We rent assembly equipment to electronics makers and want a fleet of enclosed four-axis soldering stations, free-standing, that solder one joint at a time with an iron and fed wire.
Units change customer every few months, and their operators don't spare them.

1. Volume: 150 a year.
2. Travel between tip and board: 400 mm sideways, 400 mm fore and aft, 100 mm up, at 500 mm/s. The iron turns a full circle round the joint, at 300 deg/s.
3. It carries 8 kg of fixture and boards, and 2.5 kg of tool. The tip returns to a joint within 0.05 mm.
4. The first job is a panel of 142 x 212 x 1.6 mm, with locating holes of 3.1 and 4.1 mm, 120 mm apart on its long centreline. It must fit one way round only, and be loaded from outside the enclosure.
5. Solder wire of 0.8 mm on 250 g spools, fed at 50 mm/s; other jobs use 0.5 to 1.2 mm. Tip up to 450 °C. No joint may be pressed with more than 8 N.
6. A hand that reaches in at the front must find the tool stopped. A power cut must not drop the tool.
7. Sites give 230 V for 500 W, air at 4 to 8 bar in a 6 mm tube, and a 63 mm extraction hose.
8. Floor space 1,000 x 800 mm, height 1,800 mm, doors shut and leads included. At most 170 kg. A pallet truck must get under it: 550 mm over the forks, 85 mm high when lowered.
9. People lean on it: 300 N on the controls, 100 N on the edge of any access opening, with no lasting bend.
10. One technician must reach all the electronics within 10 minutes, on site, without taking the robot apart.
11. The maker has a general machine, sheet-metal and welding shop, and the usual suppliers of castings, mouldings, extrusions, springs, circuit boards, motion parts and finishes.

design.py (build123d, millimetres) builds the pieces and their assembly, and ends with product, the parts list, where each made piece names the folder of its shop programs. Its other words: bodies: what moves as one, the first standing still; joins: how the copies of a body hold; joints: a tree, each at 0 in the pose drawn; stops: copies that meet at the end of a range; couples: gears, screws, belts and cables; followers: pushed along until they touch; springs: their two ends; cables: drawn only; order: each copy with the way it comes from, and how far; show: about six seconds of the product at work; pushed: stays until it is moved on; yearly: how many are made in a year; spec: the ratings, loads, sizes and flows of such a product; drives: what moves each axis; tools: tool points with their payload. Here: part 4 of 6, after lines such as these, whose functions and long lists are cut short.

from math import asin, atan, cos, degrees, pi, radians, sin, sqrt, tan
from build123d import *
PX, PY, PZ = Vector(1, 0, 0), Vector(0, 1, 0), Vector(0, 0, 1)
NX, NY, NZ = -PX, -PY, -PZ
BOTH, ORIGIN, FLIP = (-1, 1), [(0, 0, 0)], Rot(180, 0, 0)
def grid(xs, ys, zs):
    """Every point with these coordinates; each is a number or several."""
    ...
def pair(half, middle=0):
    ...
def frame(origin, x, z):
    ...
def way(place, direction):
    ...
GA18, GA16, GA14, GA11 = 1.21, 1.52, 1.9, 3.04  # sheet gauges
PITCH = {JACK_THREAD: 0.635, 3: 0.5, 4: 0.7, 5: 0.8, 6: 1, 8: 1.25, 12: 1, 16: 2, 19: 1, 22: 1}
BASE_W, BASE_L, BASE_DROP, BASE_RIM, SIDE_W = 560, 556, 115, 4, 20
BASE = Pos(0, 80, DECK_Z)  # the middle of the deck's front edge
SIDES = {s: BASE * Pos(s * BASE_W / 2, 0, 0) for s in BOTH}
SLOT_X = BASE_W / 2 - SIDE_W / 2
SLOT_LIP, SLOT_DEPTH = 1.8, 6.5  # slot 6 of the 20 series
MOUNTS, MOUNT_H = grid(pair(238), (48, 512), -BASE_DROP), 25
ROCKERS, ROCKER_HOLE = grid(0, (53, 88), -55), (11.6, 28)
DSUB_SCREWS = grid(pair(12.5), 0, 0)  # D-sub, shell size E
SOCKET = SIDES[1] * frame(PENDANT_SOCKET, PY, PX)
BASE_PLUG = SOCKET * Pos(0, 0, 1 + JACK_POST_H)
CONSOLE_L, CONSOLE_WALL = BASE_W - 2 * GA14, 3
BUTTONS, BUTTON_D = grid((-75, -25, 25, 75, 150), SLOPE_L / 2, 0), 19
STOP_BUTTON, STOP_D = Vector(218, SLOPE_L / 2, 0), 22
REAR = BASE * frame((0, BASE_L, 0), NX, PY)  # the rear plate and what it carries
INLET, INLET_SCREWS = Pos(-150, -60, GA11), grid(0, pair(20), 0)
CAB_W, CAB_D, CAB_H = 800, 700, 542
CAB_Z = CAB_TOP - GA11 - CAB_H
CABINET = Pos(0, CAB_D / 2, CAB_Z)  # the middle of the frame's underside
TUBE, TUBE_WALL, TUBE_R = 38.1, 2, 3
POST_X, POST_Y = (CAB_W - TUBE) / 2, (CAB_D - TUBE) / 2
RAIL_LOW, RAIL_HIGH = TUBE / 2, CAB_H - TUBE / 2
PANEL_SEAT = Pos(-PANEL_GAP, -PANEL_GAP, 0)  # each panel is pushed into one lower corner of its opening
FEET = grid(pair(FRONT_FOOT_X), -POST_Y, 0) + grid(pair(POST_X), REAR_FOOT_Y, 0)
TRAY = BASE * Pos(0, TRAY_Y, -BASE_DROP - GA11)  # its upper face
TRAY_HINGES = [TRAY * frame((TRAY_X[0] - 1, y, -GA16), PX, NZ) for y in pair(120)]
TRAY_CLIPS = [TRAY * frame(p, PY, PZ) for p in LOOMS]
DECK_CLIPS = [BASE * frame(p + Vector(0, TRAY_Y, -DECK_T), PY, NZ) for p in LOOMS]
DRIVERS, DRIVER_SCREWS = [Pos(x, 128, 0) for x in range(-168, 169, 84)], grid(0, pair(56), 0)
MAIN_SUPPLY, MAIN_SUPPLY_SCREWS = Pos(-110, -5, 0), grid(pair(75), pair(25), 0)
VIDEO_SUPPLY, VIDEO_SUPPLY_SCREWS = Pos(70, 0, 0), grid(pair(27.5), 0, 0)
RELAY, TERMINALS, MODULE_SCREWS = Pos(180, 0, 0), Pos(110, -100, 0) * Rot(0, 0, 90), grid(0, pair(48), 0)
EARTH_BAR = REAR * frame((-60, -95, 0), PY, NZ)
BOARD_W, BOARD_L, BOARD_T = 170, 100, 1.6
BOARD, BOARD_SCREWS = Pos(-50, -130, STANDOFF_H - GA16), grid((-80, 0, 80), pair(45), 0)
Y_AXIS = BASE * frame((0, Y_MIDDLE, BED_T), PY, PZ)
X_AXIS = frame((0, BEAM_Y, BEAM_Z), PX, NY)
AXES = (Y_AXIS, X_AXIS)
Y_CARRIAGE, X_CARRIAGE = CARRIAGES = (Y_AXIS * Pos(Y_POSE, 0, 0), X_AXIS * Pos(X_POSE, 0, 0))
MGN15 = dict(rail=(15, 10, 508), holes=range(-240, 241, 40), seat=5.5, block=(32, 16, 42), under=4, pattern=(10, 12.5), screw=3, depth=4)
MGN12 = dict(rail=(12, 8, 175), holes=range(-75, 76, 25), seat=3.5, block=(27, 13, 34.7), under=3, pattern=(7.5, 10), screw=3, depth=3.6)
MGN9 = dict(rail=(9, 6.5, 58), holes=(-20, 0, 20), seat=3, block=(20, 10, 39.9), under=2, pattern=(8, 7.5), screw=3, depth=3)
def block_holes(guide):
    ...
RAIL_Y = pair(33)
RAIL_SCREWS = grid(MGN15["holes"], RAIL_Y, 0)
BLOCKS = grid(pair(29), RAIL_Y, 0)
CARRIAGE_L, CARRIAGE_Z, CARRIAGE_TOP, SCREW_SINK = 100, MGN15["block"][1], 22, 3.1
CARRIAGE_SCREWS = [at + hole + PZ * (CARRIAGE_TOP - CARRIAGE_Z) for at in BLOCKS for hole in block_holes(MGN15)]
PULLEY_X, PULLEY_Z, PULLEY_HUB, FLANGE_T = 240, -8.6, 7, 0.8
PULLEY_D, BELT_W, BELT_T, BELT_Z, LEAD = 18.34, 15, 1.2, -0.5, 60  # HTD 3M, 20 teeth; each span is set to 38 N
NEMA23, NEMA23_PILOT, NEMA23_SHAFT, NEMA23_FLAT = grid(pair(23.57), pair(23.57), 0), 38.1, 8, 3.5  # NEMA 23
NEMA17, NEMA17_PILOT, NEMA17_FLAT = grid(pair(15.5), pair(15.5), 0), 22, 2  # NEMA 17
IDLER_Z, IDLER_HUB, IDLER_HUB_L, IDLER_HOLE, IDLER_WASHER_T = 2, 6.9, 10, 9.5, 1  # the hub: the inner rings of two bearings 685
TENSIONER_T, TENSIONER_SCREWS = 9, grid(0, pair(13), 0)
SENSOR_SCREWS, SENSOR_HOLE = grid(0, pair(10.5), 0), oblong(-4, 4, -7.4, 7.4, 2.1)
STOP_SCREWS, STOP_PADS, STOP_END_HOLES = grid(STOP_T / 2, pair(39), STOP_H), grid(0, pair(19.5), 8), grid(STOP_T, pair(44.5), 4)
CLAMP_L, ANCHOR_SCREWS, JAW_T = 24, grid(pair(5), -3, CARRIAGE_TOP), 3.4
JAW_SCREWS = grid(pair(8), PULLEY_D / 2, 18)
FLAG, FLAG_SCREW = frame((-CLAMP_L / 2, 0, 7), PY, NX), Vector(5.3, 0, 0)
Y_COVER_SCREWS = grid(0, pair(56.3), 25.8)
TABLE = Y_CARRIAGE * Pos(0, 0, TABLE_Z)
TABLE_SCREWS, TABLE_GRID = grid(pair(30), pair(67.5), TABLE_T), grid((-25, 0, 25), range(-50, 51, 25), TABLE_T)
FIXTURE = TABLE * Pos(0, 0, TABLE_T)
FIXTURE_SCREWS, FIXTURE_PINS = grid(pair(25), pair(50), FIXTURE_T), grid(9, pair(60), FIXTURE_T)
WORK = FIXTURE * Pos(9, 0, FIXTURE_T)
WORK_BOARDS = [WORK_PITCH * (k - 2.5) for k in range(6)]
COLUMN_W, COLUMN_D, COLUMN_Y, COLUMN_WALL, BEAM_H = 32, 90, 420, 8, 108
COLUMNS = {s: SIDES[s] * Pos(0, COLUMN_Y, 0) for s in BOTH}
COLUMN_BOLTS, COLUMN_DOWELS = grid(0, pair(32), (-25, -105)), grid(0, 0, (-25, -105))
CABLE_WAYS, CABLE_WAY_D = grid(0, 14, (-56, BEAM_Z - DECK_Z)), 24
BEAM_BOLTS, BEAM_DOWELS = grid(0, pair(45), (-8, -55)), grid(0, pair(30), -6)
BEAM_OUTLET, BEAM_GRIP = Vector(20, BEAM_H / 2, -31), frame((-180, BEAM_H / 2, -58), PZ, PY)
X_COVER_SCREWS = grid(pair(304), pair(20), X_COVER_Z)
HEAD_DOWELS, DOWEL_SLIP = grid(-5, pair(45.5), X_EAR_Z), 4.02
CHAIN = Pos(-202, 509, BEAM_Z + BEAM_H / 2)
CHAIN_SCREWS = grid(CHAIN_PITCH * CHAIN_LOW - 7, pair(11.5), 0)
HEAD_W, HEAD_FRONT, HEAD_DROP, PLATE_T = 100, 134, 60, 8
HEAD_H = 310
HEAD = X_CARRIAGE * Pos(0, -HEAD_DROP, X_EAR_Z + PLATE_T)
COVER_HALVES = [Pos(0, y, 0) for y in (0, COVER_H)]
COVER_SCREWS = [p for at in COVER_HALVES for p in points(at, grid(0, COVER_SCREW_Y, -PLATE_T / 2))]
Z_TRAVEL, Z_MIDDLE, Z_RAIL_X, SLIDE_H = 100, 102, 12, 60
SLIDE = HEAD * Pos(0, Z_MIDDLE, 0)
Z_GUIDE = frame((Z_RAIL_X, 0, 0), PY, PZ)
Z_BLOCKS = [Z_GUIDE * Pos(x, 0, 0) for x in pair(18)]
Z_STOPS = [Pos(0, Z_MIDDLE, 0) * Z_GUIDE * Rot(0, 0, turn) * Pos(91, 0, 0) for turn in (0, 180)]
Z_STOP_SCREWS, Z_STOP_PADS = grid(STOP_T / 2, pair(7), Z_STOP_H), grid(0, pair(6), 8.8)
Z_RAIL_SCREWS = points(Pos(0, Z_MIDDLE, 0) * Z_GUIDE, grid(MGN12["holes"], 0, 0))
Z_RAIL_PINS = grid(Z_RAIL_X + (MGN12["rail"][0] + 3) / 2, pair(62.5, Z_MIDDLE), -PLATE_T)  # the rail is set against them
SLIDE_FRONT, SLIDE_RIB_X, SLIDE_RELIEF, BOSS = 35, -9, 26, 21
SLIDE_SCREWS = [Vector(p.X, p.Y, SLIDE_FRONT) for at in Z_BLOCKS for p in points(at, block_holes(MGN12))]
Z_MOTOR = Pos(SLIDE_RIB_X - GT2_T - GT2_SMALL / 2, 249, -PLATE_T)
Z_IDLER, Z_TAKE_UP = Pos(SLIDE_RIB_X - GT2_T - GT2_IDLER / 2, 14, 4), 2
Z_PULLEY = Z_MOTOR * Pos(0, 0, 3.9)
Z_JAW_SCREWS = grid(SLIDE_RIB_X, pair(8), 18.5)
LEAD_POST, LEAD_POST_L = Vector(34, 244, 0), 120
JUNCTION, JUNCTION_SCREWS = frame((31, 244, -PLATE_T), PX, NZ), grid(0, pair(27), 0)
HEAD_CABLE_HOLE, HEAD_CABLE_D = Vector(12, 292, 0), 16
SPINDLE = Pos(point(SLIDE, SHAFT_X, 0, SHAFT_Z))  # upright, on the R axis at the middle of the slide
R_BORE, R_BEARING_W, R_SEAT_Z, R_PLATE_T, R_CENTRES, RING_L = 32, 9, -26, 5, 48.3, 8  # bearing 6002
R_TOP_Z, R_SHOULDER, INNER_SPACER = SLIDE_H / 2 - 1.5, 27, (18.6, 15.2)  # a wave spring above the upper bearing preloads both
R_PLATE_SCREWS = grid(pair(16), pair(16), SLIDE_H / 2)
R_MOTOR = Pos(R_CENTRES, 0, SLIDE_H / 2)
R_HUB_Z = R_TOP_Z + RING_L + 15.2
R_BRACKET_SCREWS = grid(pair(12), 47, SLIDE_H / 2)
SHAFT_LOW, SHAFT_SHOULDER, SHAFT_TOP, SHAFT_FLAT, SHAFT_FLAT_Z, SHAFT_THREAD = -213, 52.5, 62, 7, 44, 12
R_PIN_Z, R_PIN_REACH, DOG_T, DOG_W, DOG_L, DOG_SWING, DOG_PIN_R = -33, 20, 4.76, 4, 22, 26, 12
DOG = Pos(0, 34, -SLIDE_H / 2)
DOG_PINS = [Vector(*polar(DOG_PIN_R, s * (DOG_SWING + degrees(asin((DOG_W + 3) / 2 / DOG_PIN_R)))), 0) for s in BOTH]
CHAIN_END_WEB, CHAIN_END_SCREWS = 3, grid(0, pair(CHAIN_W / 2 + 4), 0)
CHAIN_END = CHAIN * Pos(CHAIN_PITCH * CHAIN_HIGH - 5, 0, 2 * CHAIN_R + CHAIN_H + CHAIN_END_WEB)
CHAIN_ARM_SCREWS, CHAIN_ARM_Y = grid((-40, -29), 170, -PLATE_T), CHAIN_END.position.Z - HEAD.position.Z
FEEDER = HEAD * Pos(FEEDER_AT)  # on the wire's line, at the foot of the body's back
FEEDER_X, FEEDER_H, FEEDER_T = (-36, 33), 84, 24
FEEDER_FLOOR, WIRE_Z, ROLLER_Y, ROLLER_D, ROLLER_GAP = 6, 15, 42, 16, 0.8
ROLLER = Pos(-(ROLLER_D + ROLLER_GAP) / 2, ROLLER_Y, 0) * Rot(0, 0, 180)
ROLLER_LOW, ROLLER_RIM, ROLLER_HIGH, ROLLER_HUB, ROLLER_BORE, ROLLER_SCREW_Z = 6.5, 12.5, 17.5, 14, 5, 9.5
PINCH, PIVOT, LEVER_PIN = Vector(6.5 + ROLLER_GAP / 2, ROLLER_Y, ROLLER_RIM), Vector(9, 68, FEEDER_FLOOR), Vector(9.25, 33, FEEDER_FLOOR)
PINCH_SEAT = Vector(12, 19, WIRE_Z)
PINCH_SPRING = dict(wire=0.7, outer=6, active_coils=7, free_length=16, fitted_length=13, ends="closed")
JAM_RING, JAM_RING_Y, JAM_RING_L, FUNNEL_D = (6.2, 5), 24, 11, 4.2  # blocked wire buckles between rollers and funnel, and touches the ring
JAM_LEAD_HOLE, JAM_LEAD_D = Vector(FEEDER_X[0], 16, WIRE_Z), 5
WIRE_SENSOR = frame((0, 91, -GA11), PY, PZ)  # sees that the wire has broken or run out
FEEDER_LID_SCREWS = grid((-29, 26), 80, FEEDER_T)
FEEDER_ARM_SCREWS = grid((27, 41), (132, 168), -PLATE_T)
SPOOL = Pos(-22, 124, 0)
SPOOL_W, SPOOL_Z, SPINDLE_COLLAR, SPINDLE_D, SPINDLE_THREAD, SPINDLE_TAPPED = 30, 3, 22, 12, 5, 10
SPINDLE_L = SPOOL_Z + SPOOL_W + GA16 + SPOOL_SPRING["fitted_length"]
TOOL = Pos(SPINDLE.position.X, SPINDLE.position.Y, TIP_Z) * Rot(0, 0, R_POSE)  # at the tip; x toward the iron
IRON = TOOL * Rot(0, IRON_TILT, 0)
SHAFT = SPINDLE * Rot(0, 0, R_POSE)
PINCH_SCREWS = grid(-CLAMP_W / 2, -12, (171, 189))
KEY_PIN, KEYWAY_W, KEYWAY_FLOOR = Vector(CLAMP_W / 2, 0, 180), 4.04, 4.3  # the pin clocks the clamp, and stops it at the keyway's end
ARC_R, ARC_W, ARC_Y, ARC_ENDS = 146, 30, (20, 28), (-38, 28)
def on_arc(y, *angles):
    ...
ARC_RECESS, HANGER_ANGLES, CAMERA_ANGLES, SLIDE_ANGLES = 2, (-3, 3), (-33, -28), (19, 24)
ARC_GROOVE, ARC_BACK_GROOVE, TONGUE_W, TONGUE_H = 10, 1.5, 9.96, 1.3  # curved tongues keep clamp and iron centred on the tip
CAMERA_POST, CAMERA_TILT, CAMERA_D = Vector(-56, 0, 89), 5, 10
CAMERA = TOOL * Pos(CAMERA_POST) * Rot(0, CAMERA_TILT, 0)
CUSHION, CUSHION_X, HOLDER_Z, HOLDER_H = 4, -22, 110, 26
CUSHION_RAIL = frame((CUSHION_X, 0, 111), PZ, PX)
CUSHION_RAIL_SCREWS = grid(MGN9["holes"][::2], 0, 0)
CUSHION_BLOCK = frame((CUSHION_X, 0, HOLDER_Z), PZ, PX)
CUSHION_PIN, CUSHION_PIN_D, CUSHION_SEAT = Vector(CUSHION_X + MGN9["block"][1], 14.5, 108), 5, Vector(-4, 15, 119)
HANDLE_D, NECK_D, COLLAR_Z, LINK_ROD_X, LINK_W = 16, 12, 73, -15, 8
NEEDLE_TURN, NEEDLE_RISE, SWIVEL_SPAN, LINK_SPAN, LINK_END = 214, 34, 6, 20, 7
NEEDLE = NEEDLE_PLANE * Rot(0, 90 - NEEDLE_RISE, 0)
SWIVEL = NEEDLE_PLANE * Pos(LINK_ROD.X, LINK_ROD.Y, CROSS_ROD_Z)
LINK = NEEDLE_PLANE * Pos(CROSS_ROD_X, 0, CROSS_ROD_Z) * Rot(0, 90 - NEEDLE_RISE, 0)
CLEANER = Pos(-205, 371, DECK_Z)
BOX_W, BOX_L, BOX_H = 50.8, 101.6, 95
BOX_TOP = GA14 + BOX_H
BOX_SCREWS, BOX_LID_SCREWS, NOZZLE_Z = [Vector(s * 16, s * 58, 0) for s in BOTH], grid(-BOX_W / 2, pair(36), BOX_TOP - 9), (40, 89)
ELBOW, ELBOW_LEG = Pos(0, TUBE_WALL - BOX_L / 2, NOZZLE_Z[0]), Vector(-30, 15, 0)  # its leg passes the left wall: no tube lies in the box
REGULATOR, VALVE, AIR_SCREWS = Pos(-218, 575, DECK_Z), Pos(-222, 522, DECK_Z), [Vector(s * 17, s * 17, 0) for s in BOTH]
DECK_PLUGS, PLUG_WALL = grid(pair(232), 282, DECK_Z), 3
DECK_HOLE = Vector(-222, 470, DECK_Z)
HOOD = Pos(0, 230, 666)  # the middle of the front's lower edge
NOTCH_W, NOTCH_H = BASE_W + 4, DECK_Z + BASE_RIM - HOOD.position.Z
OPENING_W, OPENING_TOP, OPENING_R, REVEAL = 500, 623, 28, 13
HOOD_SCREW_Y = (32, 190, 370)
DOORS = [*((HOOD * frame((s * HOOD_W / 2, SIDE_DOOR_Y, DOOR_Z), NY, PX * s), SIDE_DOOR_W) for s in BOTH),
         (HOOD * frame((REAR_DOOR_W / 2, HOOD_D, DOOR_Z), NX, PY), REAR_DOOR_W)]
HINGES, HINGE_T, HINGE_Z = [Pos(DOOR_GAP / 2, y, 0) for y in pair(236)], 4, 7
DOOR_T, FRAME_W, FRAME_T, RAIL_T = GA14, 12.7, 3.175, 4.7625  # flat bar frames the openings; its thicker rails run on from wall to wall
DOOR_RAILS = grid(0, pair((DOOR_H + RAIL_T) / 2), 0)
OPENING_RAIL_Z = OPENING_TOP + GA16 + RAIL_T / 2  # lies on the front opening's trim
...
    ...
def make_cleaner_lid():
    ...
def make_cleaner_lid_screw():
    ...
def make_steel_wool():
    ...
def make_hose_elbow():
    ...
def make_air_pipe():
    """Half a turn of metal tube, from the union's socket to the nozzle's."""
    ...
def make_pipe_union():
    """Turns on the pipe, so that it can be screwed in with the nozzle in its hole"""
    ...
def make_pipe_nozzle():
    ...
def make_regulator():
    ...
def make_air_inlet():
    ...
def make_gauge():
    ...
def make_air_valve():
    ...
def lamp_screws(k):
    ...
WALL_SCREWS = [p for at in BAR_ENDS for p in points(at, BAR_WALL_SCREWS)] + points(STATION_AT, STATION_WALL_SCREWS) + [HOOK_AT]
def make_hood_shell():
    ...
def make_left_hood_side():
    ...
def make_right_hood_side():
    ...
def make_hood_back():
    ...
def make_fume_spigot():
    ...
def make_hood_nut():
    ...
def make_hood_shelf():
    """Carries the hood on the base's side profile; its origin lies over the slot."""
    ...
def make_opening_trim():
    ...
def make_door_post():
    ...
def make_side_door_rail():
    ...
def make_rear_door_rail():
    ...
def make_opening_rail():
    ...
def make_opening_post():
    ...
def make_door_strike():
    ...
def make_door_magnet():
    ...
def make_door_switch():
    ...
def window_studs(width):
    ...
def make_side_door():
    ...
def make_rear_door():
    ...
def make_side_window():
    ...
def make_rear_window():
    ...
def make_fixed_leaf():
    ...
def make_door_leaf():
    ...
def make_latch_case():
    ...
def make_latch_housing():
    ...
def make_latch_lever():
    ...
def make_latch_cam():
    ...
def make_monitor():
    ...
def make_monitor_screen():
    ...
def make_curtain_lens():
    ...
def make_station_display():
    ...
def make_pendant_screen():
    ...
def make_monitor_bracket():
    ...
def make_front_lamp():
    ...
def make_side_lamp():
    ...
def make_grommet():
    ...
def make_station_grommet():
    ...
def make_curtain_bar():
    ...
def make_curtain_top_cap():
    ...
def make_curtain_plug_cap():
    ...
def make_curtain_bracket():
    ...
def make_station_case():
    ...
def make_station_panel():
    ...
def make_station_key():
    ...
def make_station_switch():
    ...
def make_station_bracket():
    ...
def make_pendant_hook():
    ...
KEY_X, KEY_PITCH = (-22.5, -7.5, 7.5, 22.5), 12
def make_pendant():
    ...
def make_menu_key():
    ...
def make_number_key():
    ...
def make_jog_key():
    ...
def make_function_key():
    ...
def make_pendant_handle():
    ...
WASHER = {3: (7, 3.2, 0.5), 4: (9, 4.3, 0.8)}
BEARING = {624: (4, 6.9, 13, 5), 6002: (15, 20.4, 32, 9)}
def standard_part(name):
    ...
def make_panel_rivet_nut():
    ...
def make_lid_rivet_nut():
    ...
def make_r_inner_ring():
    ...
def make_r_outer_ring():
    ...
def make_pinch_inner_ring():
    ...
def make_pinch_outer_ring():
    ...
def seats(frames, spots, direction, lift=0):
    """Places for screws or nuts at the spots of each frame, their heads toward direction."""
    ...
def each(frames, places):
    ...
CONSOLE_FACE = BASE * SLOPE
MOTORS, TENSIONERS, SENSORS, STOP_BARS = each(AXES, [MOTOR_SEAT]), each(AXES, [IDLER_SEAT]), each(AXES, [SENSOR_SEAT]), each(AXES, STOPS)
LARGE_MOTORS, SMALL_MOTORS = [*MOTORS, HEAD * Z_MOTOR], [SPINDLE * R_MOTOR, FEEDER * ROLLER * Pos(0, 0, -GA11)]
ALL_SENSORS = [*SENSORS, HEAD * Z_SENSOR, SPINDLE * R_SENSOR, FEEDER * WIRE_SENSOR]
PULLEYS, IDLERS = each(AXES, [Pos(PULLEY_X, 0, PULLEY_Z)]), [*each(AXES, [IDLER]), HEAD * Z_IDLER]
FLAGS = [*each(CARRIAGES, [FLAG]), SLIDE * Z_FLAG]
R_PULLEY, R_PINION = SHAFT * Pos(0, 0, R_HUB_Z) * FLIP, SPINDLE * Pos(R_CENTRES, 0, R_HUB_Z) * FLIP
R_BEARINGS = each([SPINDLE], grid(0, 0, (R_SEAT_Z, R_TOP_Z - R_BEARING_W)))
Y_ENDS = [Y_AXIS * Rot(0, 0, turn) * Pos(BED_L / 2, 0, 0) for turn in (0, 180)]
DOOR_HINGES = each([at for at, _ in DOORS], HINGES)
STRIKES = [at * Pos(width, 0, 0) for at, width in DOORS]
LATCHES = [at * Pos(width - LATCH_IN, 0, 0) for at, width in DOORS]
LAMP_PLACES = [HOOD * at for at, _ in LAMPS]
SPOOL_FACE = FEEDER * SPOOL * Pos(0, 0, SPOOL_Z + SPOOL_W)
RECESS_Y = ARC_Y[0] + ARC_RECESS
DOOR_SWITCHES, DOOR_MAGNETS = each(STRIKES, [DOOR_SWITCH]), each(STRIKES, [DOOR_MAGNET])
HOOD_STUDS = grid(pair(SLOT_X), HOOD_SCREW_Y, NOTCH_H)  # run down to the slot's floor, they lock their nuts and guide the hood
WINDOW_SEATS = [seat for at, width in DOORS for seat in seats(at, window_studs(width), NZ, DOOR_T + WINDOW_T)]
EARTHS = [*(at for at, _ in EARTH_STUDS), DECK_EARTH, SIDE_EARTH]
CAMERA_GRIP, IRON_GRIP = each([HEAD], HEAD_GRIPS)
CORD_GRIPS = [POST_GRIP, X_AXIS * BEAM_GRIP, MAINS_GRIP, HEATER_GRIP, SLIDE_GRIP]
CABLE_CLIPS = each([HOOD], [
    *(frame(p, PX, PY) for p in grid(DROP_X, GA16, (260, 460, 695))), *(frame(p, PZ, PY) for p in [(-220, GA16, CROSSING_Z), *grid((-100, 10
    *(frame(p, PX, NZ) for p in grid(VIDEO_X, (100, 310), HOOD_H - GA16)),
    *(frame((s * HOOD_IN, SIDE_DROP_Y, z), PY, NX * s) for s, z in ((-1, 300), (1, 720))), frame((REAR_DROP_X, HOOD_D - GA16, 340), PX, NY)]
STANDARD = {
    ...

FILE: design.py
    "Y rail screw": ("ISO4762 M3x16", seats(Y_AXIS, RAIL_SCREWS, PZ, MGN15["seat"])),
    "X rail screw": ("ISO4762 M3x12", seats(X_AXIS, RAIL_SCREWS, PZ, MGN15["seat"])),
    "Z rail screw": ("ISO4762 M3x10", seats(HEAD, Z_RAIL_SCREWS, PZ, MGN12["seat"])),
    "Z rail pin": ("ISO2338 3x10", seats(HEAD, Z_RAIL_PINS, PZ)),
    "Block screw": ("ISO4762 M3x6", seats(CARRIAGES, CARRIAGE_SCREWS, PZ, -SCREW_SINK)),
    "Anchor screw": ("ISO4762 M3x8", seats(CARRIAGES, ANCHOR_SCREWS, PZ, -SCREW_SINK)),
    "Jaw screw": ("ISO7380 M3x10", seats(CARRIAGES, JAW_SCREWS, PY, BELT_T + JAW_T) + seats(SLIDE, Z_JAW_SCREWS, NX, 5)),
    "Flag screw": ("ISO7380 M3x6", seats(FLAGS, [FLAG_SCREW], PZ, GA18)),
    "Motor screw": ("ISO4762 M4x12", seats(MOTORS, NEMA23, NZ, 5)),
    "Z motor screw": ("ISO4762 M4x20", seats(HEAD * Z_MOTOR, NEMA23, NZ, 5)),
    "Z motor washer": ("ISO7089 M4", seats(HEAD * Z_MOTOR, NEMA23, PZ, PLATE_T)),
    "Z motor nut": ("ISO10511 M4", seats(HEAD * Z_MOTOR, NEMA23, PZ, PLATE_T + WASHER[4][2])),
    "Pulley screw": ("ISO4026 M3x5", seats([*PULLEYS, HEAD * Z_PULLEY], [(NEMA23_FLAT, 0, PULLEY_HUB / 2)], PX, 5)
                     + seats(R_PINION, [(NEMA17_FLAT, 0, PULLEY_HUB / 2)], PX, 5) + seats(R_PULLEY, [(SHAFT_FLAT, 0, PULLEY_HUB / 2)], PX, 5)),
    "Tension washer": ("ISO7089 M4", seats(TENSIONERS, TENSIONER_SCREWS, NZ, TENSIONER_T)),
    "Tension screw": ("ISO4762 M4x16", seats(TENSIONERS, TENSIONER_SCREWS, NZ, TENSIONER_T + WASHER[4][2])),
    "Idler screw": ("ISO7380 M3x6", seats(IDLERS, ORIGIN, PZ, IDLER_HUB_L + IDLER_WASHER_T)),
    "Sensor screw": ("ISO7380 M3x8", seats(ALL_SENSORS, SENSOR_SCREWS, NZ, 3)),
    "Stop bar screw": ("ISO4762 M3x25", seats(STOP_BARS, STOP_SCREWS, PZ)),
    "Z stop screw": ("ISO4762 M3x20", seats(each([HEAD], Z_STOPS), Z_STOP_SCREWS, PZ)),
    "Buffer": ("FOOT 12x6", seats(STOP_BARS, STOP_PADS, PX)),
    "Z buffer": ("FOOT 10x3", seats(each([HEAD], Z_STOPS), Z_STOP_PADS, PX)),
    "End plate screw": ("ISO7380 M4x8", seats(STOP_BARS[:2], STOP_END_HOLES, PX, GA14)),
    "Y cover screw": ("ISO7380 M3x8", seats(Y_ENDS, Y_COVER_SCREWS, PX, GA14)),
    "Table screw": ("ISO4762 M4x12", seats(TABLE, TABLE_SCREWS, PZ, -4.2)),
    "Fixture screw": ("ISO10642 M5x16", seats(FIXTURE, FIXTURE_SCREWS, PZ)),
    "Fixture pin": ("ISO2338 3x18", seats(FIXTURE, FIXTURE_PINS[:1], NZ, -3)),
    "Thick fixture pin": ("ISO2338 4x18", seats(FIXTURE, FIXTURE_PINS[1:], NZ, -3)),
    "Column bolt": ("ISO4762 M8x25", [at for s in BOTH for at in seats(COLUMNS[s], COLUMN_BOLTS, PX * s, COLUMN_WALL)]),
    "Column dowel": ("ISO2338 6x16", [at for s in BOTH for at in seats(COLUMNS[s], COLUMN_DOWELS, PX * s, -9)]),
    "Beam bolt": ("ISO4762 M8x20", [at for s in BOTH for at in seats(X_AXIS, beam_end(s, BEAM_BOLTS), PX * s, COLUMN_WALL)]),
    "Beam dowel": ("ISO2338 6x16", [at for s in BOTH for at in seats(X_AXIS, beam_end(s, BEAM_DOWELS), PX * s, -9)]),
    "X cover screw": ("ISO4762 M4x10", seats(X_AXIS, X_COVER_SCREWS, PZ)),
    "Chain screw": ("ISO7380 M3x8", seats(CHAIN, CHAIN_SCREWS, PZ, 2)),
    "Head screw": ("ISO4762 M4x16", seats(HEAD, PLATE_SCREWS, PZ, -4.2)),
    "Head dowel": ("ISO2338 4x16", seats(X_CARRIAGE, HEAD_DOWELS, NZ, -PLATE_T)),
    "Z slide screw": ("ISO4762 M3x25", seats(SLIDE, SLIDE_SCREWS, PZ)),
    "Junction screw": ("ISO7380 M3x8", seats(HEAD * JUNCTION, JUNCTION_SCREWS, PZ, 3)),
    "Chain arm screw": ("ISO7380 M4x8", seats(HEAD, CHAIN_ARM_SCREWS, NZ, GA14)),
    "Chain end screw": ("ISO7380 M3x8", seats(CHAIN_END, CHAIN_END_SCREWS, PZ, GA14)),
    "Head cover screw": ("ISO7380 M3x6", [at for s in BOTH for at in seats(HEAD, COVER_SCREWS, PX * s, HEAD_W / 2)]),
    "R plate screw": ("ISO10642 M3x12", seats(SPINDLE, R_PLATE_SCREWS, PZ, R_PLATE_T)),
    "R motor screw": ("ISO7380 M3x8", seats(SPINDLE * R_MOTOR, NEMA17, PZ, R_PLATE_T)),
    "R bracket screw": ("ISO7380 M3x8", seats(SPINDLE, R_BRACKET_SCREWS, PZ, GA11)),
    "R stop pin": ("ISO2338 4x28", seats(SPINDLE, [(0, -R_PIN_REACH, R_PIN_Z)], PY)),
    "Dog pin": ("ISO2338 3x12", seats(SPINDLE * DOG, DOG_PINS, PZ, -5)),
    "Key pin": ("ISO2338 4x8", seats(TOOL, [KEY_PIN], NX)),
    "Shaft nut": ("ISO4035 M12x1", seats(SPINDLE, ORIGIN, PZ, R_HUB_Z + GA16)),
    "Feeder arm screw": ("ISO4762 M4x10", seats(HEAD, FEEDER_ARM_SCREWS, NZ, GA11)),
    "Grip screw": ("ISO7380 M3x8", seats([*CORD_GRIPS, CAMERA_GRIP, IRON_GRIP], ORIGIN, PZ, 2.5)),
    "Feed motor screw": ("ISO4762 M3x10", seats(FEEDER * ROLLER, NEMA17, PZ, FEEDER_FLOOR - SCREW_SINK)),
    "Roller screw": ("ISO4026 M3x4", seats(FEEDER * ROLLER, [(NEMA17_FLAT, 0, ROLLER_SCREW_Z)], PX, 4)),
    "Lever pin": ("ISO2338 2.5x10", seats(FEEDER, [LEVER_PIN], PZ, -5)),
    "Pinch screw": ("ISO4762 M4x10", seats(FEEDER, [PINCH], PZ, BEARING[624][3])),
    "Pressure screw": ("ISO4026 M8x8", seats(FEEDER, [PINCH_SEAT], PX, PINCH_SPRING["fitted_length"] + 8)),
    "Feeder lid screw": ("ISO7380 M3x6", seats(FEEDER, FEEDER_LID_SCREWS, PZ, GA18)),
    "Spindle screw": ("ISO4762 M5x12", seats(FEEDER * SPOOL, ORIGIN, NZ, GA11)),
    "Clamp screw": ("ISO4762 M4x20", seats(TOOL, PINCH_SCREWS, NX, -4)),
    "Arc screw": ("ISO7380 M5x14", seats(TOOL, on_arc(RECESS_Y, *HANGER_ANGLES, *CAMERA_ANGLES), NY)),
    "Cushion base screw": ("ISO7380 M5x12", seats(TOOL, on_arc(ARC_Y[1] - ARC_BACK_GROOVE, *SLIDE_ANGLES), PY)),
    "Camera post screw": ("ISO4762 M4x16", seats(TOOL, [CAMERA_POST], PY, ARC_Y[1] + 8)),
    "Cushion rail screw": ("ISO4762 M3x8", seats(IRON * CUSHION_RAIL, CUSHION_RAIL_SCREWS, PZ, MGN9["seat"])),
    "Holder screw": ("ISO7380 M3x6", seats(IRON, HOLDER_SCREWS, PX)),
    "Cushion pin": ("ISO2338 5x24", seats(IRON, [CUSHION_PIN], PX, -14.5)),
    "Iron screw": ("ISO4026 M4x5", seats(IRON, [(HANDLE_D / 2 - 0.03, 0, HOLDER_Z)], PX, 5)),
    "Collar screw": ("ISO4762 M3x8", seats(IRON, [(NECK_D / 2 - 0.03, 0, COLLAR_Z)], PX, 8) + seats(IRON, [(LINK_ROD_X - 2, 0, COLLAR_Z)], NX, 8)),
    "Link rod": ("ISO2338 4x45", seats(IRON, [(LINK_ROD_X, 0, COLLAR_Z + 4)], NZ)),
    "Cross rod": ("ISO2338 4x20", seats(SWIVEL, [(SWIVEL_SPAN, -6, 0)], PY)),

    "Link screw": ("ISO4762 M3x6", [at for place, span in ((SWIVEL, SWIVEL_SPAN), (LINK, LINK_SPAN))
                                    for at in seats(place, [(-2, 0, 0)], NX, 6) + seats(place, [(span + 2, 0, 0)], PX, 6)]),
    "Cleaner screw": ("ISO4762 M3x8", seats(CLEANER, BOX_SCREWS, PZ, GA14)),
    "Air screw": ("ISO4762 M3x10", seats([REGULATOR, VALVE], AIR_SCREWS, PZ, 3)),
    "Air inlet nut": ("ISO4035 M12x1", seats(HOOD, [AIR_INLET], NY, GA16)),
    "Fume nut": ("CLINCH M4", seats(HOOD * FUME_PORT, FUME_SCREWS, NZ, GA16)),
    "Fume screw": ("ISO7380 M4x6", seats(HOOD * FUME_PORT, FUME_SCREWS, PZ, FUME_FLANGE)),
    "Hood stud": ("ISO4026 M5x16", seats(HOOD, HOOD_STUDS, PZ, 16 - SLOT_DEPTH)),
    "Wall screw": ("ISO7380 M4x10", seats(HOOD, WALL_SCREWS, NY, GA16)),
    "Wall nut": ("ISO10511 M4", seats(HOOD, WALL_SCREWS, PY, GA16)),
    "Lamp screw": ("ISO7380 M4x8", [at for k, (place, _) in enumerate(LAMPS) for at in seats(HOOD, lamp_screws(k), way(place, NZ))]),
    "Monitor screw": ("ISO7380 M4x8", seats(MONITOR, VESA, NZ, GA16)),
    "Curtain screw": ("ISO4762 M3x6", seats(each([HOOD], BAR_ENDS), BAR_SCREWS, PZ, GA16)),
    "Station screw": ("ISO7380 M3x6", [at for s in BOTH for at in seats(STATION, STATION_SCREWS[s], PX * s, GA16 + 0.05)]),
    "Fixed leaf screw": ("ISO10642 M4x12", seats(DOOR_HINGES, HINGE_SCREWS[-1], PZ)),
    "Fixed leaf nut": ("ISO10511 M4", seats(DOOR_HINGES, HINGE_SCREWS[-1], NZ, HINGE_T + GA16)),
    "Door leaf screw": ("ISO10642 M4x12", seats(DOOR_HINGES, HINGE_SCREWS[1], PZ)),
    "Door leaf nut": ("ISO10511 M4", seats(DOOR_HINGES, HINGE_SCREWS[1], NZ, HINGE_T + DOOR_T)),
    "Window stud": ("STUD M3x12", [seat for at, width in DOORS for seat in seats(at, window_studs(width), NZ)]),
    "Window washer": ("ISO7089 M3", WINDOW_SEATS),
    "Window nut": ("ISO10511 M3", seats(WINDOW_SEATS, ORIGIN, PZ, WASHER[3][2])),
    "Door switch nut": ("CLINCH M4", seats(DOOR_SWITCHES, SWITCH_SCREWS, NZ, GA16)),
    "Door switch screw": ("ISO7380 M4x12", seats(DOOR_SWITCHES, SWITCH_SCREWS, PZ, SWITCH_SEAT)),
    "Magnet stud": ("STUD M4x20", seats(DOOR_MAGNETS, SWITCH_SCREWS, PZ, -DOOR_T)),
    "Magnet nut": ("ISO10511 M4", seats(DOOR_MAGNETS, SWITCH_SCREWS, PZ, SWITCH_T)),
    "Latch screw": ("ISO7380 M3x5", seats(LATCHES, LATCH_SCREWS, NZ, DOOR_T)),
    "Cam washer": ("ISO7089 M3", seats(LATCHES, ORIGIN, NZ, GA14 - CAM_Z)),
    "Cam screw": ("ISO7380 M3x6", seats(LATCHES, ORIGIN, NZ, GA14 - CAM_Z + WASHER[3][2])),
}


def copies(piece, places):
    return [at * piece for at in places]


def fitted(name):
    size, places = STANDARD[name]
    return copies(standard_part(size), places)


if __name__ == "__main__":
    pendant_face = PENDANT * Pos(0, 0, PENDANT_T - 1)
    assembly = Compound(children=[
        *copies(make_cabinet_post(), [CABINET * frame((x, s * POST_Y, CAB_H / 2), PZ, PX * s) for s in BOTH for x in pair(POST_X)]),  # Cabinet post
        CABINET * Pos(0, -POST_Y, RAIL_HIGH) * make_front_rail(),  # Front rail-1
        CABINET * Pos(0, -POST_Y, RAIL_LOW) * make_front_foot_rail(),  # Front foot rail-1
        *copies(make_rear_rail(), [CABINET * frame((0, POST_Y, z), NX, PZ) for z in (RAIL_LOW, RAIL_HIGH)]),  # Rear rail
        *copies(make_side_rail(), [CABINET * frame((s * POST_X, 0, RAIL_HIGH), PY, PZ * s) for s in BOTH]),  # Side rail
        *copies(make_side_foot_rail(), [CABINET * frame((s * POST_X, 0, RAIL_LOW), PY, PZ * s) for s in BOTH]),  # Side foot rail
        *copies(make_foot_bush(), each([CABINET], FEET)),  # Foot bush
        CABINET * Pos(0, 0, CAB_H) * make_cabinet_top(),  # Cabinet top-1
        CABINET * Pos(0, 0, TUBE) * make_cabinet_floor(),  # Cabinet floor-1
        CABINET * frame((0, -CAB_D / 2, CAB_H / 2), PX, NY) * PANEL_SEAT * make_front_panel(),  # Front panel-1
        *copies(make_side_panel(), [CABINET * frame((s * CAB_W / 2, 0, CAB_H / 2), PY * s, PX * s) * PANEL_SEAT for s in BOTH]),  # Side panel
        BACK_PANEL * make_back_panel(),  # Back panel-1
        *copies(make_panel_rivet_nut(), seats(BACK_PANEL, BACK_SCREWS, PZ, -GA18)),  # Panel rivet nut
        *copies(make_levelling_foot(), seats(CABINET, FEET, PZ, -CAB_Z)),  # Levelling foot
        *copies(make_foot_pad(), seats(CABINET, FEET, PZ, -CAB_Z)),  # Foot pad
        Y_AXIS * make_deck(),  # Deck-1
        SIDES[-1] * make_left_base_side(),  # Left base side-1
        SIDES[1] * make_right_base_side(),  # Right base side-1
        BASE * make_console(),  # Console-1
        *copies(make_console_cap(), each([BASE], grid((-BASE_W / 2, CONSOLE_L / 2), 0, 0))),  # Console cap
        *copies(make_corner_block(), each([BASE], grid(pair(SLOT_X), 0, 0))),  # Corner block
        REAR * make_rear_plate(),  # Rear plate-1
        BASE * Pos(0, 0, -BASE_DROP) * make_bottom_cover(),  # Bottom cover-1
        *copies(make_rubber_mount(), seats(BASE, MOUNTS, PZ, -GA11)),  # Rubber mount
        *copies(make_slot_nut(), each([HOOD], grid(pair(SLOT_X), HOOD_SCREW_Y, NOTCH_H - SLOT_LIP))),  # Slot nut
        *copies(make_button(), each([CONSOLE_FACE], BUTTONS)),  # Button
        CONSOLE_FACE * Pos(BUTTONS[0]) * make_button_ring(),  # Green ring-1
        *copies(make_button_ring(), each([CONSOLE_FACE], BUTTONS[1:])),  # Amber ring
        *copies(make_button_nut(), seats(CONSOLE_FACE, BUTTONS, NZ, CONSOLE_WALL)),  # Button nut
        CONSOLE_FACE * Pos(STOP_BUTTON) * make_stop_switch(),  # Stop switch-1
        CONSOLE_FACE * Pos(STOP_BUTTON) * make_stop_mushroom(),  # Stop mushroom-1
        *copies(make_stop_nut(), seats(CONSOLE_FACE, [STOP_BUTTON], NZ, CONSOLE_WALL)),  # Stop nut
        *copies(make_rocker(), seats(SIDES[1], ROCKERS, PX)),  # Rocker
        SOCKET * make_pendant_socket(),  # Pendant socket-1
        *copies(make_jack_post(), seats(SOCKET, DSUB_SCREWS, PZ, 1)),  # Jack post
        BASE_PLUG * make_base_plug(),  # Base plug-1
        *copies(make_plug_screw(), each([BASE_PLUG], DSUB_SCREWS)),  # Plug screw
        REAR * INLET * make_mains_inlet(),  # Mains inlet-1
        *copies(make_deck_plug(), each([Pos()], DECK_PLUGS)),  # Deck plug
        TRAY * make_tray(),  # Tray-1
        *copies(make_hinge_packer(), TRAY_HINGES),  # Hinge packer
        *copies(make_loom_clip(), TRAY_CLIPS + DECK_CLIPS),  # Loom clip
        TRAY * BOARD * make_control_board(),  # Control board-1
        *copies(make_driver(), each([TRAY], DRIVERS)),  # Driver
        TRAY * MAIN_SUPPLY * make_main_supply(),  # Main supply-1
        TRAY * VIDEO_SUPPLY * make_video_supply(),  # Video supply-1
        TRAY * RELAY * make_safety_relay(),  # Safety relay-1
        TRAY * TERMINALS * make_terminal_strip(),  # Terminal strip-1
        EARTH_BAR * make_earth_bar(),  # Earth bar-1
        *copies(make_earth_lug(), EARTHS),  # Earth lug
        Pos(DECK_HOLE) * make_deck_bush(),  # Deck bush-1
        *copies(make_base_bush(), seats(COLUMNS[-1], CABLE_WAYS[:1], PX, SIDE_W)),  # Base bush
        *copies(make_beam_bush(), seats(COLUMNS[-1], CABLE_WAYS[1:], PX) + seats(X_AXIS, [BEAM_OUTLET], PY)),  # Beam bush
        *copies(make_head_bush(), seats(HEAD, [HEAD_CABLE_HOLE], NZ, PLATE_T)),  # Head bush
        *copies(make_feeder_bush(), seats(FEEDER, [JAM_LEAD_HOLE], NX)),  # Feeder bush
        *copies(make_cable_clip(), CABLE_CLIPS),  # Cable clip
        *copies(make_cord_grip(), CORD_GRIPS),  # Cord grip
        CAMERA_GRIP * make_camera_cord_grip(),  # Camera cord grip-1
        IRON_GRIP * make_iron_cord_grip(),  # Iron cord grip-1
        *copies(make_rail(), each(AXES, grid(0, RAIL_Y, 0))),  # Rail
        *copies(make_block(), each(CARRIAGES, BLOCKS)),  # Block
        *copies(make_large_motor(), MOTORS),  # Large motor
        *copies(make_large_rotor(), MOTORS),  # Large rotor
        HEAD * Z_MOTOR * make_z_motor(),  # Z motor-1
        HEAD * Z_MOTOR * make_large_rotor(),  # Z rotor-1
        *copies(make_small_motor(), SMALL_MOTORS),  # Small motor
        *copies(make_small_rotor(), SMALL_MOTORS),  # Small rotor
        *copies(make_pulley(), PULLEYS),  # Pulley
        *copies(make_belt(), each(AXES, [Pos(-PULLEY_X, 0, BELT_Z)])),  # Belt
        *copies(make_idler(), IDLERS[:2]),  # Idler
        *copies(make_idler_hub(), IDLERS[:2]),  # Idler hub
        HEAD * Z_IDLER * make_z_idler(),  # Z idler-1
        HEAD * Z_IDLER * make_idler_hub(),  # Z idler hub-1
        *copies(make_idler_washer(), seats(IDLERS, ORIGIN, PZ, IDLER_HUB_L)),  # Idler washer
        *copies(make_idler_post(), IDLERS[:2]),  # Idler post
        *copies(make_tension_block(), TENSIONERS),  # Tension block
        *copies(make_stop_bar(), STOP_BARS),  # Stop bar
        *copies(make_belt_anchor(), CARRIAGES),  # Belt anchor
        *copies(make_belt_jaw(), CARRIAGES),  # Belt jaw
        *copies(make_home_sensor(), ALL_SENSORS[:4]),  # Home sensor
        FEEDER * WIRE_SENSOR * make_home_sensor(),  # Wire sensor-1
        *copies(make_home_flag(), FLAGS),  # Home flag
        Y_AXIS * make_y_bed(),  # Y bed-1
        Y_AXIS * make_y_cover(),  # Y cover-1
        *copies(make_y_end_plate(), Y_ENDS),  # Y end plate
        Y_CARRIAGE * make_y_carriage(),  # Y carriage-1
        TABLE * make_table(),  # Table-1
        FIXTURE * make_fixture(),  # Fixture-1
        WORK * make_work_panel(),  # Work panel-1
        *copies(make_work_connector(), each([WORK], grid((-52, 50), WORK_BOARDS, BOARD_T))),  # Work connector
        COLUMNS[-1] * make_left_column(),  # Left column-1
        COLUMNS[1] * make_right_column(),  # Right column-1
        X_AXIS * make_beam(),  # Beam-1
        X_AXIS * make_x_cover(),  # X cover-1
        X_CARRIAGE * make_x_carriage(),  # X carriage-1
        CHAIN * make_drag_chain(),  # Drag chain-1
        CHAIN_END * make_chain_end(),  # Chain end-1
        HEAD * make_back_plate(),  # Back plate-1
        SLIDE * Z_GUIDE * make_z_rail(),  # Z rail-1
        *copies(make_z_block(), each([SLIDE], Z_BLOCKS)),  # Z block
        *copies(make_z_stop(), each([HEAD], Z_STOPS)),  # Z stop
        HEAD * Z_PULLEY * make_z_pulley(),  # Z pulley-1
        HEAD * Z_IDLER * make_z_belt(),  # Z belt-1
        HEAD * Z_IDLER * make_z_idler_post(),  # Z idler post-1
        SLIDE * make_z_slide(),  # Z slide-1
        SLIDE * Pos(SLIDE_RIB_X, 0, 0) * make_z_belt_jaw(),  # Z belt jaw-1
        HEAD * Pos(LEAD_POST) * make_lead_post(),  # Lead post-1
        HEAD * JUNCTION * make_junction_box(),  # Junction box-1
        HEAD * make_chain_arm(),  # Chain arm-1
        *copies(make_head_cover(), each([HEAD], COVER_HALVES)),  # Head cover
        *copies(make_head_cheek(), each([HEAD], COVER_HALVES)),  # Head cheek
        HEAD * make_head_floor(),  # Head floor-1
        HEAD * Pos(0, HEAD_H - GA18, 0) * make_head_lid(),  # Head lid-1
        SHAFT * make_output_shaft(),  # Output shaft-1
        SPINDLE * DOG * Pos(0, 0, -0.2) * make_r_dog(),  # R dog-1
        SPINDLE * DOG * FLIP * make_dog_pivot(),  # Dog pivot-1
        *copies(make_r_inner_ring(), R_BEARINGS),  # R inner ring
        *copies(make_r_outer_ring(), R_BEARINGS),  # R outer ring
        R_BEARINGS[0] * Pos(0, 0, R_BEARING_W) * make_inner_spacer(),  # Inner spacer-1
        SPINDLE * Pos(0, 0, R_TOP_Z) * make_wave_spring(),  # Wave spring-1
        SPINDLE * Pos(0, 0, R_TOP_Z) * make_shaft_ring(),  # Shaft ring-1
        SPINDLE * Pos(0, 0, SLIDE_H / 2) * make_r_motor_plate(),  # R motor plate-1
        R_PULLEY * make_r_pulley(),  # R pulley-1
        R_PINION * make_r_pinion(),  # R pinion-1
        SPINDLE * Pos(0, 0, R_HUB_Z - PULLEY_HUB - FLANGE_T - 0.3) * FLIP * make_r_belt(),  # R belt-1
        SPINDLE * Pos(0, 0, R_HUB_Z) * make_r_flag(),  # R flag-1
        SPINDLE * make_r_sensor_bracket(),  # R sensor bracket-1
        FEEDER * make_feeder_arm(),  # Feeder arm-1
        FEEDER * make_feeder_body(),  # Feeder body-1
        FEEDER * Pos(0, 0, FEEDER_T) * make_feeder_lid(),  # Feeder lid-1
        FEEDER * ROLLER * make_feed_roller(),  # Feed roller-1
        FEEDER * make_pinch_lever(),  # Pinch lever-1
        FEEDER * Pos(PIVOT) * make_lever_pivot(),  # Lever pivot-1
        FEEDER * Pos(PINCH) * make_pinch_inner_ring(),  # Pinch inner ring-1
        FEEDER * Pos(PINCH) * make_pinch_outer_ring(),  # Pinch outer ring-1
        FEEDER * frame(PINCH_SEAT, PY, PX) * make_pinch_spring(),  # Pinch spring-1
        FEEDER * frame((0, FEEDER_H, WIRE_Z), PX, NY) * make_wire_guide(),  # Wire guide-1
        FEEDER * frame((0, FEEDER_H, WIRE_Z), PX, PY) * make_inlet_eye(),  # Inlet eye-1
        FEEDER * frame((0, 0, WIRE_Z), PX, PY) * make_outlet_guide(),  # Outlet guide-1
        FEEDER * frame((0, JAM_RING_Y, WIRE_Z), PX, PY) * make_jam_ring(),  # Jam ring-1
        FEEDER * frame((0, 0, WIRE_Z), PX, NY) * make_tube_fitting(),  # Tube fitting-1
        FEEDER * SPOOL * make_spool_spindle(),  # Spool spindle-1
        FEEDER * SPOOL * Pos(0, 0, SPOOL_Z) * make_spool(),  # Spool-1
        SPOOL_FACE * make_spool_washer(),  # Spool washer-1
        SPOOL_FACE * Pos(0, 0, GA16) * make_spool_spring(),  # Spool spring-1
        FEEDER * SPOOL * Pos(0, 0, SPINDLE_L) * make_spool_screw(),  # Spool screw-1
        TOOL * make_shaft_clamp(),  # Shaft clamp-1
        TOOL * make_arc_plate(),  # Arc plate-1
        TOOL * make_camera_arm(),  # Camera arm-1
        CAMERA * Rot(-90, 0, 0) * make_camera_post(),  # Camera post-1
        CAMERA * make_camera(),  # Camera-1
        CAMERA * frame((0, -CAMERA_D / 2, 0), PX, NY) * make_thumb_screw(),  # Thumb screw-1
        IRON * make_cushion_base(),  # Cushion base-1
        IRON * CUSHION_RAIL * make_cushion_rail(),  # Cushion rail-1
        IRON * CUSHION_BLOCK * make_cushion_block(),  # Cushion block-1
        IRON * Pos(CUSHION_SEAT) * make_cushion_spring(),  # Cushion spring-1
        IRON * make_iron_holder(),  # Iron holder-1
        IRON * make_iron(),  # Iron-1
        IRON * make_iron_tip(),  # Iron tip-1
        IRON * Pos(0, 0, COLLAR_Z) * make_needle_collar(),  # Needle collar-1
        SWIVEL * make_swivel_clamp(),  # Swivel clamp-1
        LINK * make_needle_link(),  # Needle link-1
        NEEDLE * make_needle(),  # Needle-1
        CLEANER * make_cleaner_box(),  # Cleaner box-1
        CLEANER * make_cleaner_foot(),  # Cleaner foot-1
        CLEANER * Pos(0, 0, BOX_TOP) * make_cleaner_lid(),  # Cleaner lid-1
        *copies(make_lid_rivet_nut(), seats(CLEANER, BOX_LID_SCREWS, NX)),  # Lid rivet nut
        *copies(make_cleaner_lid_screw(), seats(CLEANER, BOX_LID_SCREWS, NX, GA18)),  # Cleaner lid screw
        CLEANER * ELBOW * make_hose_elbow(),  # Hose elbow-1
        CLEANER * Pos(0, 0, GA14) * make_steel_wool(),  # Steel wool-1
        CLEANER * Pos(0, -BOX_L / 2, NOZZLE_Z[0]) * make_air_pipe(),  # Air pipe-1
        CLEANER * frame((0, -BOX_L / 2, NOZZLE_Z[0]), PX, NY) * make_pipe_union(),  # Pipe union-1
        CLEANER * frame((0, -BOX_L / 2, NOZZLE_Z[1]), PX, NY) * make_pipe_nozzle(),  # Pipe nozzle-1
        REGULATOR * make_regulator(),  # Regulator-1
        REGULATOR * frame((16, 0, 40), PY, PX) * make_gauge(),  # Gauge-1
        VALVE * make_air_valve(),  # Air valve-1
        HOOD * frame(AIR_INLET, PX, PY) * make_air_inlet(),  # Air inlet-1
        HOOD * make_hood_shell(),  # Hood shell-1
        HOOD * make_left_hood_side(),  # Left hood side-1
        HOOD * make_right_hood_side(),  # Right hood side-1
        HOOD * make_hood_back(),  # Hood back-1
        HOOD * FUME_PORT * make_fume_spigot(),  # Fume spigot-1
        *copies(make_hood_nut(), seats(HOOD, HOOD_STUDS, PZ, GA11)),  # Hood nut
        *copies(make_hood_shelf(), [HOOD * frame((s * SLOT_X, 0, NOTCH_H + GA11 * (s < 0)), PX * s, PZ * s) for s in BOTH]),  # Hood shelf
        HOOD * Pos(0, GA16, 0) * make_opening_trim(),  # Opening trim-1
        HOOD * frame((0, 0, OPENING_RAIL_Z), PX, NY) * make_opening_rail(),  # Opening rail-1
        *copies(make_opening_post(), [HOOD * frame((x, 0, 0), PZ, NY) for x in pair(OPENING_W / 2 + GA16 + FRAME_T / 2)]),  # Opening post

        *copies(make_door_post(), [at * Pos(x, 0, 0) * Rot(0, 0, 90) for at, width in DOORS for x in pair((width + FRAME_T) / 2, width / 2)]),  # Door post
        *copies(make_side_door_rail(), each([at for at, _ in DOORS[:2]], DOOR_RAILS)),  # Side door rail
        *copies(make_rear_door_rail(), each([DOORS[2][0]], DOOR_RAILS)),  # Rear door rail
        *copies(make_door_strike(), STRIKES),  # Door strike
        *copies(make_door_switch(), DOOR_SWITCHES),  # Door switch
        *copies(make_door_magnet(), DOOR_MAGNETS),  # Door magnet
        *copies(make_side_door(), [at for at, _ in DOORS[:2]]),  # Side door
        DOORS[2][0] * make_rear_door(),  # Rear door-1
        *copies(make_side_window(), [at * Pos(0, 0, -DOOR_T) for at, _ in DOORS[:2]]),  # Side window
        DOORS[2][0] * Pos(0, 0, -DOOR_T) * make_rear_window(),  # Rear window-1
        *copies(make_fixed_leaf(), DOOR_HINGES + TRAY_HINGES),  # Fixed leaf
        *copies(make_door_leaf(), DOOR_HINGES + TRAY_HINGES),  # Door leaf
        *copies(make_latch_case(), LATCHES),  # Latch case
        *copies(make_latch_housing(), LATCHES),  # Latch housing
        *copies(make_latch_lever(), LATCHES),  # Latch lever
        *copies(make_latch_cam(), each(LATCHES, [Pos(0, 0, CAM_Z)])),  # Latch cam
        MONITOR * make_monitor(),  # Monitor-1
        MONITOR * make_monitor_screen(),  # Monitor screen-1
        MONITOR * make_monitor_bracket(),  # Monitor bracket-1
        LAMP_PLACES[0] * make_front_lamp(),  # Front lamp-1
        LAMP_PLACES[1] * make_side_lamp(),  # Side lamp-1
        *copies(make_grommet(), seats(HOOD, FRONT_GROMMETS, NY) + seats(HOOD, [SIDE_GROMMET], NX)),  # Grommet
        *copies(make_station_grommet(), seats(STATION, [STATION_LEAD], PY, STATION_GAP)),  # Station grommet
        *copies(make_curtain_bar(), [BARS[0], BARS[1] * Rot(0, 0, 180)]),  # Curtain bar
        *copies(make_curtain_lens(), [BARS[0], BARS[1] * Rot(0, 0, 180)]),  # Curtain lens
        *copies(make_curtain_top_cap(), each([HOOD], BAR_ENDS[::2])),  # Curtain top cap
        *copies(make_curtain_plug_cap(), each([HOOD], BAR_ENDS[1::2])),  # Curtain plug cap
        *copies(make_curtain_bracket(), each([HOOD], BAR_ENDS)),  # Curtain bracket
        STATION * make_station_bracket(),  # Station bracket-1
        STATION * make_station_case(),  # Station case-1
        STATION_FACE * make_station_panel(),  # Station panel-1
        STATION_FACE * make_station_display(),  # Station display-1
        *copies(make_station_key(), each([STATION_FACE], grid((-21, 0, 21), 189, 0.5))),  # Station key
        STATION_FACE * Pos(28, 107, 0.5) * make_station_switch(),  # Station switch-1
        HOOD * Pos(HOOK_AT) * make_pendant_hook(),  # Pendant hook-1
        PENDANT * make_pendant(),  # Pendant-1
        PENDANT * make_pendant_handle(),  # Pendant handle-1
        pendant_face * make_pendant_screen(),  # Pendant screen-1
        *copies(make_menu_key(), each([pendant_face], grid((-20, 0, 20), 120, 0))),  # Menu key
        *copies(make_number_key(), each([pendant_face], grid(KEY_X[:3], range(29, 66, KEY_PITCH), 0))),  # Number key
        *copies(make_jog_key(), each([pendant_face], grid(KEY_X[:3], range(79, 104, KEY_PITCH), 0))),  # Jog key
        *copies(make_function_key(), each([pendant_face], grid(KEY_X[3], [*range(29, 66, KEY_PITCH), *range(79, 104, KEY_PITCH)], 0))),  # Function key
        PENDANT * frame((0, 0, PENDANT_T / 2), PX, NY) * make_pendant_plug(),  # Pendant plug-1
        *fitted("Foot nut"),  # Foot nut
        *fitted("Back panel screw"),  # Back panel screw
        *fitted("Mount nut"),  # Mount nut
        *fitted("Deck screw"),  # Deck screw
        *fitted("Corner screw"),  # Corner screw
        *fitted("Cap screw"),  # Cap screw
        *fitted("Console screw"),  # Console screw
        *fitted("Rear plate screw"),  # Rear plate screw
        *fitted("Inlet screw"),  # Inlet screw
        *fitted("Deck plug nut"),  # Deck plug nut
        *fitted("Bottom screw"),  # Bottom screw
        *fitted("Tray nut"),  # Tray nut
        *fitted("Cover hinge nut"),  # Cover hinge nut
        *fitted("Cover hinge screw"),  # Cover hinge screw
        *fitted("Tray hinge nut"),  # Tray hinge nut
        *fitted("Tray hinge screw"),  # Tray hinge screw
        *fitted("Loom clip screw"),  # Loom clip screw
        *fitted("Module nut"),  # Module nut
        *fitted("Board standoff"),  # Board standoff
        *fitted("Tray screw"),  # Tray screw
        *fitted("Board screw"),  # Board screw
        *fitted("Module screw"),  # Module screw
        *fitted("Main supply washer"),  # Main supply washer
        *fitted("Main supply screw"),  # Main supply screw
        *fitted("Video supply screw"),  # Video supply screw
        *fitted("Earth bar screw"),  # Earth bar screw
        *fitted("Earth stud"),  # Earth stud
        *fitted("Earth nut"),  # Earth nut
        *fitted("Earth screw"),  # Earth screw
        *fitted("Y rail screw"),  # Y rail screw
        *fitted("X rail screw"),  # X rail screw
        *fitted("Z rail screw"),  # Z rail screw
        *fitted("Z rail pin"),  # Z rail pin
        *fitted("Block screw"),  # Block screw
        *fitted("Anchor screw"),  # Anchor screw
        *fitted("Jaw screw"),  # Jaw screw
        *fitted("Flag screw"),  # Flag screw
        *fitted("Motor screw"),  # Motor screw
        *fitted("Z motor screw"),  # Z motor screw
        *fitted("Z motor washer"),  # Z motor washer
        *fitted("Z motor nut"),  # Z motor nut
        *fitted("Pulley screw"),  # Pulley screw
        *fitted("Tension washer"),  # Tension washer
        *fitted("Tension screw"),  # Tension screw
        *fitted("Idler screw"),  # Idler screw
        *fitted("Sensor screw"),  # Sensor screw
        *fitted("Stop bar screw"),  # Stop bar screw
        *fitted("Z stop screw"),  # Z stop screw
        *fitted("Buffer"),  # Buffer
        *fitted("Z buffer"),  # Z buffer
        *fitted("End plate screw"),  # End plate screw
        *fitted("Y cover screw"),  # Y cover screw
        *fitted("Table screw"),  # Table screw
        *fitted("Fixture screw"),  # Fixture screw
        *fitted("Fixture pin"),  # Fixture pin
        *fitted("Thick fixture pin"),  # Thick fixture pin
        *fitted("Column bolt"),  # Column bolt
        *fitted("Column dowel"),  # Column dowel
        *fitted("Beam bolt"),  # Beam bolt
        *fitted("Beam dowel"),  # Beam dowel
        *fitted("X cover screw"),  # X cover screw
        *fitted("Chain screw"),  # Chain screw
        *fitted("Head screw"),  # Head screw
        *fitted("Head dowel"),  # Head dowel
        *fitted("Z slide screw"),  # Z slide screw
        *fitted("Junction screw"),  # Junction screw
        *fitted("Chain arm screw"),  # Chain arm screw
        *fitted("Chain end screw"),  # Chain end screw
        *fitted("Head cover screw"),  # Head cover screw
        *fitted("R plate screw"),  # R plate screw
        *fitted("R motor screw"),  # R motor screw
        *fitted("R bracket screw"),  # R bracket screw
        *fitted("R stop pin"),  # R stop pin
        *fitted("Dog pin"),  # Dog pin
        *fitted("Key pin"),  # Key pin
        *fitted("Shaft nut"),  # Shaft nut
        *fitted("Feeder arm screw"),  # Feeder arm screw
        *fitted("Grip screw"),  # Grip screw
        *fitted("Feed motor screw"),  # Feed motor screw
        *fitted("Roller screw"),  # Roller screw
        *fitted("Lever pin"),  # Lever pin
        *fitted("Pinch screw"),  # Pinch screw
        *fitted("Pressure screw"),  # Pressure screw
        *fitted("Feeder lid screw"),  # Feeder lid screw
        *fitted("Spindle screw"),  # Spindle screw
        *fitted("Clamp screw"),  # Clamp screw
        *fitted("Arc screw"),  # Arc screw
        *fitted("Cushion base screw"),  # Cushion base screw
        *fitted("Camera post screw"),  # Camera post screw
        *fitted("Cushion rail screw"),  # Cushion rail screw
        *fitted("Holder screw"),  # Holder screw
        *fitted("Cushion pin"),  # Cushion pin
        *fitted("Iron screw"),  # Iron screw
        *fitted("Collar screw"),  # Collar screw
        *fitted("Link rod"),  # Link rod
        *fitted("Cross rod"),  # Cross rod
        *fitted("Link screw"),  # Link screw
        *fitted("Cleaner screw"),  # Cleaner screw
        *fitted("Air screw"),  # Air screw
        *fitted("Air inlet nut"),  # Air inlet nut
        *fitted("Fume nut"),  # Fume nut
        *fitted("Fume screw"),  # Fume screw
        *fitted("Hood stud"),  # Hood stud
        *fitted("Wall screw"),  # Wall screw
        *fitted("Wall nut"),  # Wall nut
        *fitted("Lamp screw"),  # Lamp screw
        *fitted("Monitor screw"),  # Monitor screw
        *fitted("Curtain screw"),  # Curtain screw
        *fitted("Station screw"),  # Station screw
        *fitted("Fixed leaf screw"),  # Fixed leaf screw
        *fitted("Fixed leaf nut"),  # Fixed leaf nut
        *fitted("Door leaf screw"),  # Door leaf screw
        *fitted("Door leaf nut"),  # Door leaf nut
        *fitted("Window stud"),  # Window stud
        *fitted("Window washer"),  # Window washer
        *fitted("Window nut"),  # Window nut
        *fitted("Door switch nut"),  # Door switch nut
        *fitted("Door switch screw"),  # Door switch screw
        *fitted("Magnet stud"),  # Magnet stud
        *fitted("Magnet nut"),  # Magnet nut
        *fitted("Latch screw"),  # Latch screw
        *fitted("Cam washer"),  # Cam washer
        *fitted("Cam screw"),  # Cam screw
    ])


# ---------------------------------------------------------------- pieces
ALU, PROFILE, SHEET, STEEL, STAINLESS = "aluminium 6061-T6", "aluminium 6063-T6", "steel DC01", "mild steel S235", "stainless steel 304"
GREY, WHITE, BLACK, ANODISED, ZINC = "#bdbbc4 paint", "#e9e5ee paint", "black paint", "anodised aluminium", "zinc steel"
ORANGE, DARK, BRIGHT = "#e8762c plastic", "black plastic", "stainless steel"


def made(listed, material, finish):
    return {name: {"folder": name.lower().replace(" ", "_"), "material": material, "finish": finish} for name in listed.split(", ")}


def thread(d, spots, direction, depth, male=False):
    return [{"male": male, "d": d, "pitch": PITCH[d], "from": Vector(at), "to": Vector(at) + direction * depth} for at in spots]


def unit(sold_as, *parts):
    """The pieces of one bought unit: name, material, finish, grams and threads."""
    keys = ("material", "finish", "grams", "threads")
    return {name: {"bought": sold_as, **{k: v for k, v in zip(keys, rest) if v}} for name, *rest in parts}


def guide_unit(sold_as, guide, rail, runner, grams):
    return unit(sold_as, (rail, "steel", "steel", grams[0]), (runner, "steel", "steel", grams[1], thread(guide["screw"], block_holes(guide), NZ, guide["depth"])))


PIECES = {
    **made("Cabinet post, Front rail, Front foot rail, Rear rail, Side rail, Side foot rail, Foot bush, Cabinet top", STEEL, GREY),
    **made("Cabinet floor, Front panel, Side panel, Back panel", SHEET, GREY),
    **made("Left base side, Right base side, Console, Y bed, Y cover, Left column, Right column, Beam, X cover", PROFILE, ANODISED),
    **made("Deck, Corner block, Tension block, Stop bar, Belt anchor, Belt jaw, Y carriage, Table, X carriage, Back plate, Z stop, Z slide, "
           "Z belt jaw, R motor plate, Feeder body, Pinch lever, Spool spindle, Shaft clamp, Arc plate, Camera arm, Camera post, Cushion base, "
           "Iron holder, Needle collar, Swivel clamp, Needle link", ALU, ANODISED),
    **made("Console cap, Y end plate, Curtain bracket, Pendant hook, Spool washer", STAINLESS, BRIGHT),
    **made("Rear plate, Bottom cover, Home flag, Chain arm, R flag, R sensor bracket, Feeder arm, Latch cam", SHEET, ZINC),
    **made("Tray, Hinge packer", "galvanised steel DX51D", ZINC),
    **made("Idler post, Z idler post, Inner spacer, Shaft ring", "stainless steel 303", BRIGHT),
    **made("Output shaft", "steel C45", "chrome"),
    **made("Feed roller", "steel C45", "blackened steel"),
    **made("Wire guide, Inlet eye, Jam ring", "brass C360", "brass"),
    **made("Outlet guide", "acetal (POM)", "white plastic"),
    **made("R dog", STEEL, ZINC),
    **made("Pinch spring, Cushion spring, Spool spring", "spring steel", "steel"),
    **made("Fixture", "phenolic laminate", "#2b2f30 plastic"),
    **made("Control board", "FR4", "green plastic"),
    **made("Head cover, Head cheek, Head floor, Head lid, Feeder lid", SHEET, "#d9d6d2 paint"),
    **made("Cleaner box", STEEL, BLACK),
    **made("Cleaner foot, Cleaner lid", SHEET, BLACK),
    **made("Hood shell, Left hood side, Right hood side, Hood back, Hood shelf, Opening trim, Door strike, Side door, Rear door, "
           "Monitor bracket, Station bracket", SHEET, WHITE),
    **made("Door post, Side door rail, Rear door rail, Opening rail, Opening post", STEEL, WHITE),
    **made("Side window, Rear window", "acrylic", "#1590ad plastic"),
    **{name: {"bought": size, "finish": "black rubber" if size.startswith("FOOT") else ZINC} for name, (size, _) in STANDARD.items()},
    **unit("toothed idler pulley HTD 3M, 20 teeth, for 15, on two ball bearings 685", ("Idler", "aluminium", "aluminium", 10), ("Idler hub", "steel", "steel")),
    **unit("toothed idler pulley GT2, 30 teeth, for 10, on two ball bearings 685", ("Z idler", "aluminium", "aluminium", 8), ("Z idler hub", "steel", "steel")),
    **unit("BEARING 6002", ("R inner ring",), ("R outer ring",)),
    **unit("BEARING 624", ("Pinch inner ring",), ("Pinch outer ring",)),
    **unit("levelling foot M16 x 100, pad 70", ("Levelling foot", "steel", ZINC, 380, thread(16, [(0, 0, 42)], PZ, 88, True)), ("Foot pad", "rubber", "#c8561e rubber", 35)),
    **unit("rubber mount 40 x 25 with two M8 studs",
           ("Rubber mount", "rubber", "black rubber", 75, thread(8, ORIGIN, PZ, 14, True) + thread(8, [(0, 0, -MOUNT_H)], NZ, 14, True))),
    **unit("slot nut M5 for slot 6", ("Slot nut", "steel", ZINC, 2.5, thread(5, ORIGIN, NZ, 4))),
    **unit("push button 19 mm with two contacts and ring light", ("Button", "steel", BRIGHT, 18, thread(BUTTON_D, ORIGIN, NZ, 18, True)),
           ("Green ring", "PC", "#2fe0a0 plastic"), ("Amber ring", "PC", "#ff6a3a plastic")),
    **unit("panel nut M19 x 1", ("Button nut", "steel", BRIGHT, None, thread(BUTTON_D, ORIGIN, PZ, 3))),
    **unit("emergency stop button 22 mm, two break contacts", ("Stop switch", "PA6", "#f0a81e plastic", 25, thread(STOP_D, ORIGIN, NZ, 16, True)),
           ("Stop mushroom", "PA6", "#d8404a plastic")),
